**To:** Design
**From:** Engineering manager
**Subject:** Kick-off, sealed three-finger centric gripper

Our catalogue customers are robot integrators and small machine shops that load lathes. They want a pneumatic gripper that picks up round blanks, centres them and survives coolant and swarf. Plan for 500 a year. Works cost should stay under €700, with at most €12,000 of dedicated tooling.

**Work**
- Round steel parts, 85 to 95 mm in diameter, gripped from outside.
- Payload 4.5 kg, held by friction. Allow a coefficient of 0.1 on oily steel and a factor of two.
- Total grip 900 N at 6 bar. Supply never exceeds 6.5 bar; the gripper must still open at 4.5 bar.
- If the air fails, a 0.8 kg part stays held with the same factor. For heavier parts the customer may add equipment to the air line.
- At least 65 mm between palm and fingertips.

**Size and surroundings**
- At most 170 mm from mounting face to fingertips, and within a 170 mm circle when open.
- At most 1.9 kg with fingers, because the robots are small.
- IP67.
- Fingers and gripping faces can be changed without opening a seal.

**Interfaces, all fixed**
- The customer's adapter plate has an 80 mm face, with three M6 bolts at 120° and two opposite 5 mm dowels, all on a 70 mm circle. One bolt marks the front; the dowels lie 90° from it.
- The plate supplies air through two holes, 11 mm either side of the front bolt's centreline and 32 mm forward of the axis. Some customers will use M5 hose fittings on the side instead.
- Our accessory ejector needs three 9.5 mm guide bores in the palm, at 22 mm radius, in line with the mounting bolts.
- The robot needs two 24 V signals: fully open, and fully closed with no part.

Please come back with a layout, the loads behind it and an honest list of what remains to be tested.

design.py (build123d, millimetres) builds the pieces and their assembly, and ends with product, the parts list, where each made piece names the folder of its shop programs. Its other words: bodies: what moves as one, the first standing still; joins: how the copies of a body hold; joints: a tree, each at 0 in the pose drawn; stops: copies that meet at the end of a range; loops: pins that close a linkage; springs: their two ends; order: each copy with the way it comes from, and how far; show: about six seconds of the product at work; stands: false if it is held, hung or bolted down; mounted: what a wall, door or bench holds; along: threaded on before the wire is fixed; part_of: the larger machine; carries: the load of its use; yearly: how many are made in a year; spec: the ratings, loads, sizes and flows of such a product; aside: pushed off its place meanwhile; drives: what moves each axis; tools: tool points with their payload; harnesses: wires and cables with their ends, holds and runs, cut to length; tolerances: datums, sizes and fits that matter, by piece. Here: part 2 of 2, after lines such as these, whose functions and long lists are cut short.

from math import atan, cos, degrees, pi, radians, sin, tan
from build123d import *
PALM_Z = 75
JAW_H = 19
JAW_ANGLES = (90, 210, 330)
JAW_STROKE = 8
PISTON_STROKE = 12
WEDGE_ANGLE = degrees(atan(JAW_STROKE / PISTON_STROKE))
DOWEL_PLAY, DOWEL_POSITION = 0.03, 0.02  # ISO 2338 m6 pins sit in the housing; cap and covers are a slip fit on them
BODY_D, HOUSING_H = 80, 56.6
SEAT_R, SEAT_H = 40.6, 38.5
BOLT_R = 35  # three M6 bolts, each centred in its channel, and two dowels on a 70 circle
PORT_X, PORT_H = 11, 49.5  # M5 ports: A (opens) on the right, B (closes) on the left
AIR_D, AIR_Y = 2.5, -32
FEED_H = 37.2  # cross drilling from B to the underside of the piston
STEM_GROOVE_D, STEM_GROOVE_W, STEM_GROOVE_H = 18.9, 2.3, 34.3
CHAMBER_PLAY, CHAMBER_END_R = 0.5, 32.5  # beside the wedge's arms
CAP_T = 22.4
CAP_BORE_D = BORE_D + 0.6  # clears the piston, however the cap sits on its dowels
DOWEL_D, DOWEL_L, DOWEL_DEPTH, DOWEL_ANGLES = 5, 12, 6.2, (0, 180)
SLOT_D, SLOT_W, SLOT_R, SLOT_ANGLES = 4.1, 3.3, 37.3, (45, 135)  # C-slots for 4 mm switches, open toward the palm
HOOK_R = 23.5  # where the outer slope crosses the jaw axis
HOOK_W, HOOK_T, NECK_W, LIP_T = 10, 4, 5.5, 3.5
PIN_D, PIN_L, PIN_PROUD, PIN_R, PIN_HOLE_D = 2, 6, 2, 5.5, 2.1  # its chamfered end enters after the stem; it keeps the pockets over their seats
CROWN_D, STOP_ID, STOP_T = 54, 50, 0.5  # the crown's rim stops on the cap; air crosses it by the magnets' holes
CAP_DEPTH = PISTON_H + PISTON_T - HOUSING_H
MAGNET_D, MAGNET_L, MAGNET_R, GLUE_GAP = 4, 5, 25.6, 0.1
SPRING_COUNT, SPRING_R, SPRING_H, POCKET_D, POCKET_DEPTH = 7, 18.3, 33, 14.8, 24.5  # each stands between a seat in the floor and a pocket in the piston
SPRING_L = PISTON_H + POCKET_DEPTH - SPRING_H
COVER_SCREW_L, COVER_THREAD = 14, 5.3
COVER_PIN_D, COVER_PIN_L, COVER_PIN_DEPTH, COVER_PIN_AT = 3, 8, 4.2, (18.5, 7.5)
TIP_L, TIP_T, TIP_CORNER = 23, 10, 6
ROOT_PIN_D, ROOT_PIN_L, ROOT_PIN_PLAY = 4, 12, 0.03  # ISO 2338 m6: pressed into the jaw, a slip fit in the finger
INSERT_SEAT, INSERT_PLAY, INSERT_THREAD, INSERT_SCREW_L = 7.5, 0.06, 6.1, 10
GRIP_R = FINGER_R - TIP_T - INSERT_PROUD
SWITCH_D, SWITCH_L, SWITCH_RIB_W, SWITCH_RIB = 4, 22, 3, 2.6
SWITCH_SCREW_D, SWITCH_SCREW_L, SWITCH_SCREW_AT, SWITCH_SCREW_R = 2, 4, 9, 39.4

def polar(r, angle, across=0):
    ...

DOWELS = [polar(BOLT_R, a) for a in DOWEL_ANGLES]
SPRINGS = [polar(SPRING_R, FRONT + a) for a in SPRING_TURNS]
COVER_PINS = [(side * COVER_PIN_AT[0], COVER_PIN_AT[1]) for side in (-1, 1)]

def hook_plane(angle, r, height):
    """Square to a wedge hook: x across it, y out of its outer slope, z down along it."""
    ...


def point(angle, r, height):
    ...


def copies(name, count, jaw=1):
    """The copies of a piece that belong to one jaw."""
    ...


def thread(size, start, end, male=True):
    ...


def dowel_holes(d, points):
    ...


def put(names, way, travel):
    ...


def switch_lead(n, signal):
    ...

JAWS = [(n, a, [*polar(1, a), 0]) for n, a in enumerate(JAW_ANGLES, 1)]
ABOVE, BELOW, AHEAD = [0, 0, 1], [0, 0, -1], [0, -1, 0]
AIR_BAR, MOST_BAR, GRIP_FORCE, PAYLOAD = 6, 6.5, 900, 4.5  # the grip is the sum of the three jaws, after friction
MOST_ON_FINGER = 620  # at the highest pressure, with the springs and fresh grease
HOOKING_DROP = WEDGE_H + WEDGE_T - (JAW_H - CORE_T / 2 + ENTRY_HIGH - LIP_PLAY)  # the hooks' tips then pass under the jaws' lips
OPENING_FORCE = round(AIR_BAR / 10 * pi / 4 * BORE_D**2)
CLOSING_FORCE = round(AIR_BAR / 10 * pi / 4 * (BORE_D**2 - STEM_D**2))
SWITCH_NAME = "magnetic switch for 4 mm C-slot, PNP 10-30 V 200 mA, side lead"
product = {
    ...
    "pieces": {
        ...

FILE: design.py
        "Insert screw": {"bought": f"ISO4762 M4x{INSERT_SCREW_L} A2, black", "material": "stainless steel 304", "finish": "blackened steel"},
        "Cover screw": {"bought": f"ISO4762 M3x{COVER_SCREW_L} A2, black", "material": "stainless steel 304", "finish": "blackened steel"},
        "Cap dowel": {"bought": f"ISO2338 {DOWEL_D}x{DOWEL_L} A1", "material": "stainless steel 303"},
        "Cover pin": {"bought": f"ISO2338 {COVER_PIN_D}x{COVER_PIN_L} A1", "material": "stainless steel 303"},
        "Piston pin": {"bought": f"ISO2338 {PIN_D}x{PIN_L}"},
        "Finger dowel": {"bought": f"ISO2338 {ROOT_PIN_D}x{ROOT_PIN_L} A1", "material": "stainless steel 303"},
        "Magnet": {"bought": f"MAGNET {MAGNET_D}x{MAGNET_L}"},
        "Magnetic switch": {"bought": SWITCH_NAME, "material": "PA6", "finish": "black plastic", "grams": 1,
                            "threads": thread(SWITCH_SCREW_D, [0, SWITCH_SCREW_AT, SWITCH_RIB], [0, SWITCH_SCREW_AT, -SWITCH_D / 2], False)},
        "Switch screw": {"bought": f"ISO4026 M2x{SWITCH_SCREW_L} A2", "material": "stainless steel 304"},
    },
    "bodies": {
        "housing": ["Housing-1"],
        "piston": ["Wedge-1", "Piston-1", "Piston seal-1", "Piston pin-1", "Piston screw-1", "Bonded washer-1", *copies("Magnet", 2)],
        **{f"jaw {n}": [f"Inner jaw-{n}", f"Round jaw-{n}", f"Jaw O-ring-{n}", f"Jaw screw-{n}", f"Finger-{n}", *copies("Finger dowel", 2, n),
                        *copies("Finger screw", 4, n), *copies("Grip insert", 2, n), *copies("Insert screw", 2, n)] for n, a, out in JAWS},
    },
    "joins": [
        ["Stem bush-1", "Housing-1", "press"],
        *[[name, "Piston-1", "glue"] for name in copies("Magnet", 2)],
        *[[name, f"Round jaw-{n}", "press"] for n, a, out in JAWS for name in copies("Finger dowel", 2, n)],
        *[[name, "Rear cap-1", "rests"] for name in copies("Port O-ring", 2)],  # grease keeps them in until the robot's adapter plate squeezes them
    ],
    "joints": [
        {"name": "piston", "type": "slide", "on": "housing", "moves": "piston", "at": point(0, 0, STEM_GROOVE_H), "axis": BELOW, "range": [0, PISTON_STROKE]},
        *[{"name": f"jaw {n}", "type": "slide", "on": "housing", "moves": f"jaw {n}", "at": point(a, CHAMBER_END_R, JAW_H), "axis": out, "range": [0, JAW_STROKE]} for n, a, out in JAWS],
    ],
    "loops": [{"between": [f"jaw {n}", "piston"], "type": "slot", "at": point(a, HOOK_R - HOOK_T / 2 / cos(radians(WEDGE_ANGLE)), JAW_H), "axis": [*polar(0, a, 1), 0],
               "along": list(hook_plane(a, 0, 0).z_dir)} for n, a, out in JAWS],
    "stops": [{"joint": "piston", "at": 0, "between": ["Piston-1", "Rear cap-1"]}, {"joint": "piston", "at": PISTON_STROKE, "between": ["Piston-1", "Housing-1"]}],
    "springs": [{"copy": f"Spring-{k}", "from": ["housing", [x, y, PALM_Z + SPRING_H]], "to": ["piston", [x, y, PALM_Z + SPRING_H + SPRING_L]]} for k, (x, y) in enumerate(SPRINGS, 1)],
    # The cylinder is bored in the housing; the springs add to closing and take from opening. Without air they keep a quarter of the grip,
    # which carries 1 kg with the payload's margin; for heavier work the robot's supply has a pressure-holding valve in line B.
    # A cylinder has no peak: "rated" is the air's closing force and "peak" its opening force
    "drives": [{"joint": "piston", "by": ["Housing-1", "Piston-1"], "rated": CLOSING_FORCE, "peak": OPENING_FORCE, "speed": 150}],
    "tools": [{"on": "Housing-1", "at": [0, 0, TIP_L / 2], "payload_kg": PAYLOAD}],  # the jaws centre the work, so the tool point stays on the axis
    # Supplies, all from the robot: air at 6 bar from a 5/2 valve, by the two hose-free ports, for the piston;
    # 24 V DC, 0.2 A at most, for each switch, whose lead takes "open" or "closed" to a digital input. The stop circuit is the cell's.
    "harnesses": [switch_lead(1, "OPEN"), switch_lead(2, "CLOSED")],
    # Slides, bore and seals are greased. All screws take medium threadlocker, except the port plugs and the switches' screws.
    # N m: jaw screws 17, piston screw 9, finger screws 8, cap and insert screws 2.5, palm screws 2, cover screws and port plugs 1, switch screws 0.1.
    "order": [
        {"put": ["Housing-1"]},
        put(["Stem seal-1"], ABOVE, 30),
        put(["Stem bush-1"], ABOVE, 25),
        put(copies("Cap dowel", 2), ABOVE, 15),
        *[put(copies("Cover pin", 2, n), out, 15) for n, a, out in JAWS],
        # The wedge is left HOOKING_DROP short of its place. Each jaw slides in until its T-slot's floor stops on the hook's tip, 12 short of its own;
        # pushed home, the wedge then runs up all three slots and draws the jaws in.
        put(["Wedge-1"], BELOW, 70),
        *[{**put([f"Inner jaw-{n}"], out, 40), "aside": {"Wedge-1": [0, 0, -HOOKING_DROP]}} for n, a, out in JAWS],
        put(["Piston pin-1"], ABOVE, 15),
        # The piston lies on its crown with the springs in its pockets, and the housing is turned over onto it; the screw then draws it home.
        {"group": "piston", "steps": [{"put": ["Piston-1"]}, put(["Piston seal-1"], BELOW, 10), put(copies("Magnet", 2), ABOVE, 25), put(copies("Spring", SPRING_COUNT), BELOW, 30)]},
        put(["@piston"], ABOVE, 55),
        put(["Bonded washer-1"], ABOVE, 15),
        put(["Piston screw-1"], ABOVE, 40),
        {"group": "cap", "steps": [{"put": ["Rear cap-1"]}, put(["Cap gasket-1"], BELOW, 10)]},
        put(["@cap"], ABOVE, 25),
        put(copies("Cap screw", 8), ABOVE, 35),
        put(["Palm gasket-1"], BELOW, 10),
        put(["Palm plate-1"], BELOW, 10),
        put(copies("Palm screw", 9), BELOW, 15),
        *[step for n, a, out in JAWS for step in (
            put([f"Jaw O-ring-{n}"], out, 15),
            put([f"Round jaw-{n}"], out, 15),
            put([f"Jaw screw-{n}"], out, 30),
            {"group": f"cover {n}", "steps": [{"put": [f"Seal cover-{n}"]}, put([f"Wiper seal-{n}"], out, 10), put([f"Cover O-ring-{n}"], [-v for v in out], 10)]},
            put([f"@cover {n}"], out, 20),
            put(copies("Cover screw", 4, n), out, 25))],
        put(copies("Plug washer", 2), AHEAD, 10),
        put([*copies("Port plug", 2), "Set screw-1"], AHEAD, 15),
        *[step for n, a, out in JAWS for step in (
            put(copies("Finger dowel", 2, n), out, 10),
            {"group": f"finger {n}", "steps": [{"put": [f"Finger-{n}"]}, put(copies("Grip insert", 2, n), [-v for v in out], 15), put(copies("Insert screw", 2, n), out, 25)]},
            put([f"@finger {n}"], out, 30),
            put(copies("Finger screw", 4, n), out, 25))],
        *[{"group": f"switch {n}", "steps": [{"put": [f"Magnetic switch-{n}"]}, put([f"Switch screw-{n}"], [*polar(1, a), 0], 10)]} for n, a in enumerate(SLOT_ANGLES, 1)],
        put(["@switch 1"], BELOW, 80),
        put(["@switch 2"], BELOW, 80),
        put(copies("Port O-ring", 2), ABOVE, 10),
    ],
    "show": [{"move": {"piston": PISTON_STROKE}, "seconds": 1.2}, {"move": {"piston": PISTON_STROKE / 3}, "seconds": 1}, {"move": {"piston": PISTON_STROKE / 3}, "seconds": 1},
             {"move": {"piston": PISTON_STROKE}, "seconds": 1}, {"move": {"piston": 0}, "seconds": 1.2}],
    "tolerances": {
        "Housing": {"features": dowel_holes(DOWEL_D, [(*p, HOUSING_H - DOWEL_DEPTH / 2) for p in DOWELS])
                    + dowel_holes(COVER_PIN_D, [(*polar(SEAT_R - COVER_PIN_DEPTH / 2, a, x), JAW_H + y) for a in JAW_ANGLES for x, y in COVER_PINS])},
        "Rear cap": {"features": dowel_holes(DOWEL_D + DOWEL_PLAY, [(*p, DOWEL_DEPTH / 2) for p in DOWELS])
                     + dowel_holes(DOWEL_D, [(*p, CAP_T - DOWEL_DEPTH / 2) for p in DOWELS])},
        "Seal cover": {"features": dowel_holes(COVER_PIN_D + DOWEL_PLAY, [(*p, COVER_PIN_DEPTH / 2) for p in COVER_PINS])},
    },
    "stands": False,
    "mounted": ["Rear cap-1"],
    "part_of": "industrial robot",
    "carries": [{"on": copies("Grip insert", 6), "newtons": 10 * PAYLOAD}],
    "spec": {
        "grams": 1570,  # an estimate: 1.33 kg, and 80 g for each finger
        "ip": 67,  # once the user's vent hose is screwed into the open purge port
        "volts": 24,
        "mates": [["Rear cap-1", f"PCD {2 * BOLT_R}"], ["Housing-1", "M5"]],
        # The forces of all three jaws are summed on jaw 1
        "work": [{"drive": "piston", "by": "fluid", "out": "jaw 1", "travel": JAW_STROKE, "newtons": GRIP_FORCE, "rated": CLOSING_FORCE}],
        "loads": [{"in": "Housing-1", "bar": MOST_BAR}, {"in": "Rear cap-1", "bar": MOST_BAR},
                  *[{"on": f"Finger-{n}", "newtons": MOST_ON_FINGER, "way": out, "at": [*polar(GRIP_R, a), TIP_L / 2]} for n, a, out in JAWS]],
        "flows": [
            {"of": "air", "bar": AIR_BAR, "in": [PORT_X, AIR_Y, PALM_Z + HOUSING_H + CAP_DEPTH], "out": point(0, (CROWN_D + CAP_BORE_D) / 4, HOUSING_H + CAP_T / 2), "bore": 2},
            {"of": "air", "bar": AIR_BAR, "in": [-PORT_X, AIR_Y, PALM_Z + HOUSING_H + CAP_DEPTH], "out": point(0, MAGNET_R, FEED_H - 1), "bore": 2},
        ],
    },
}
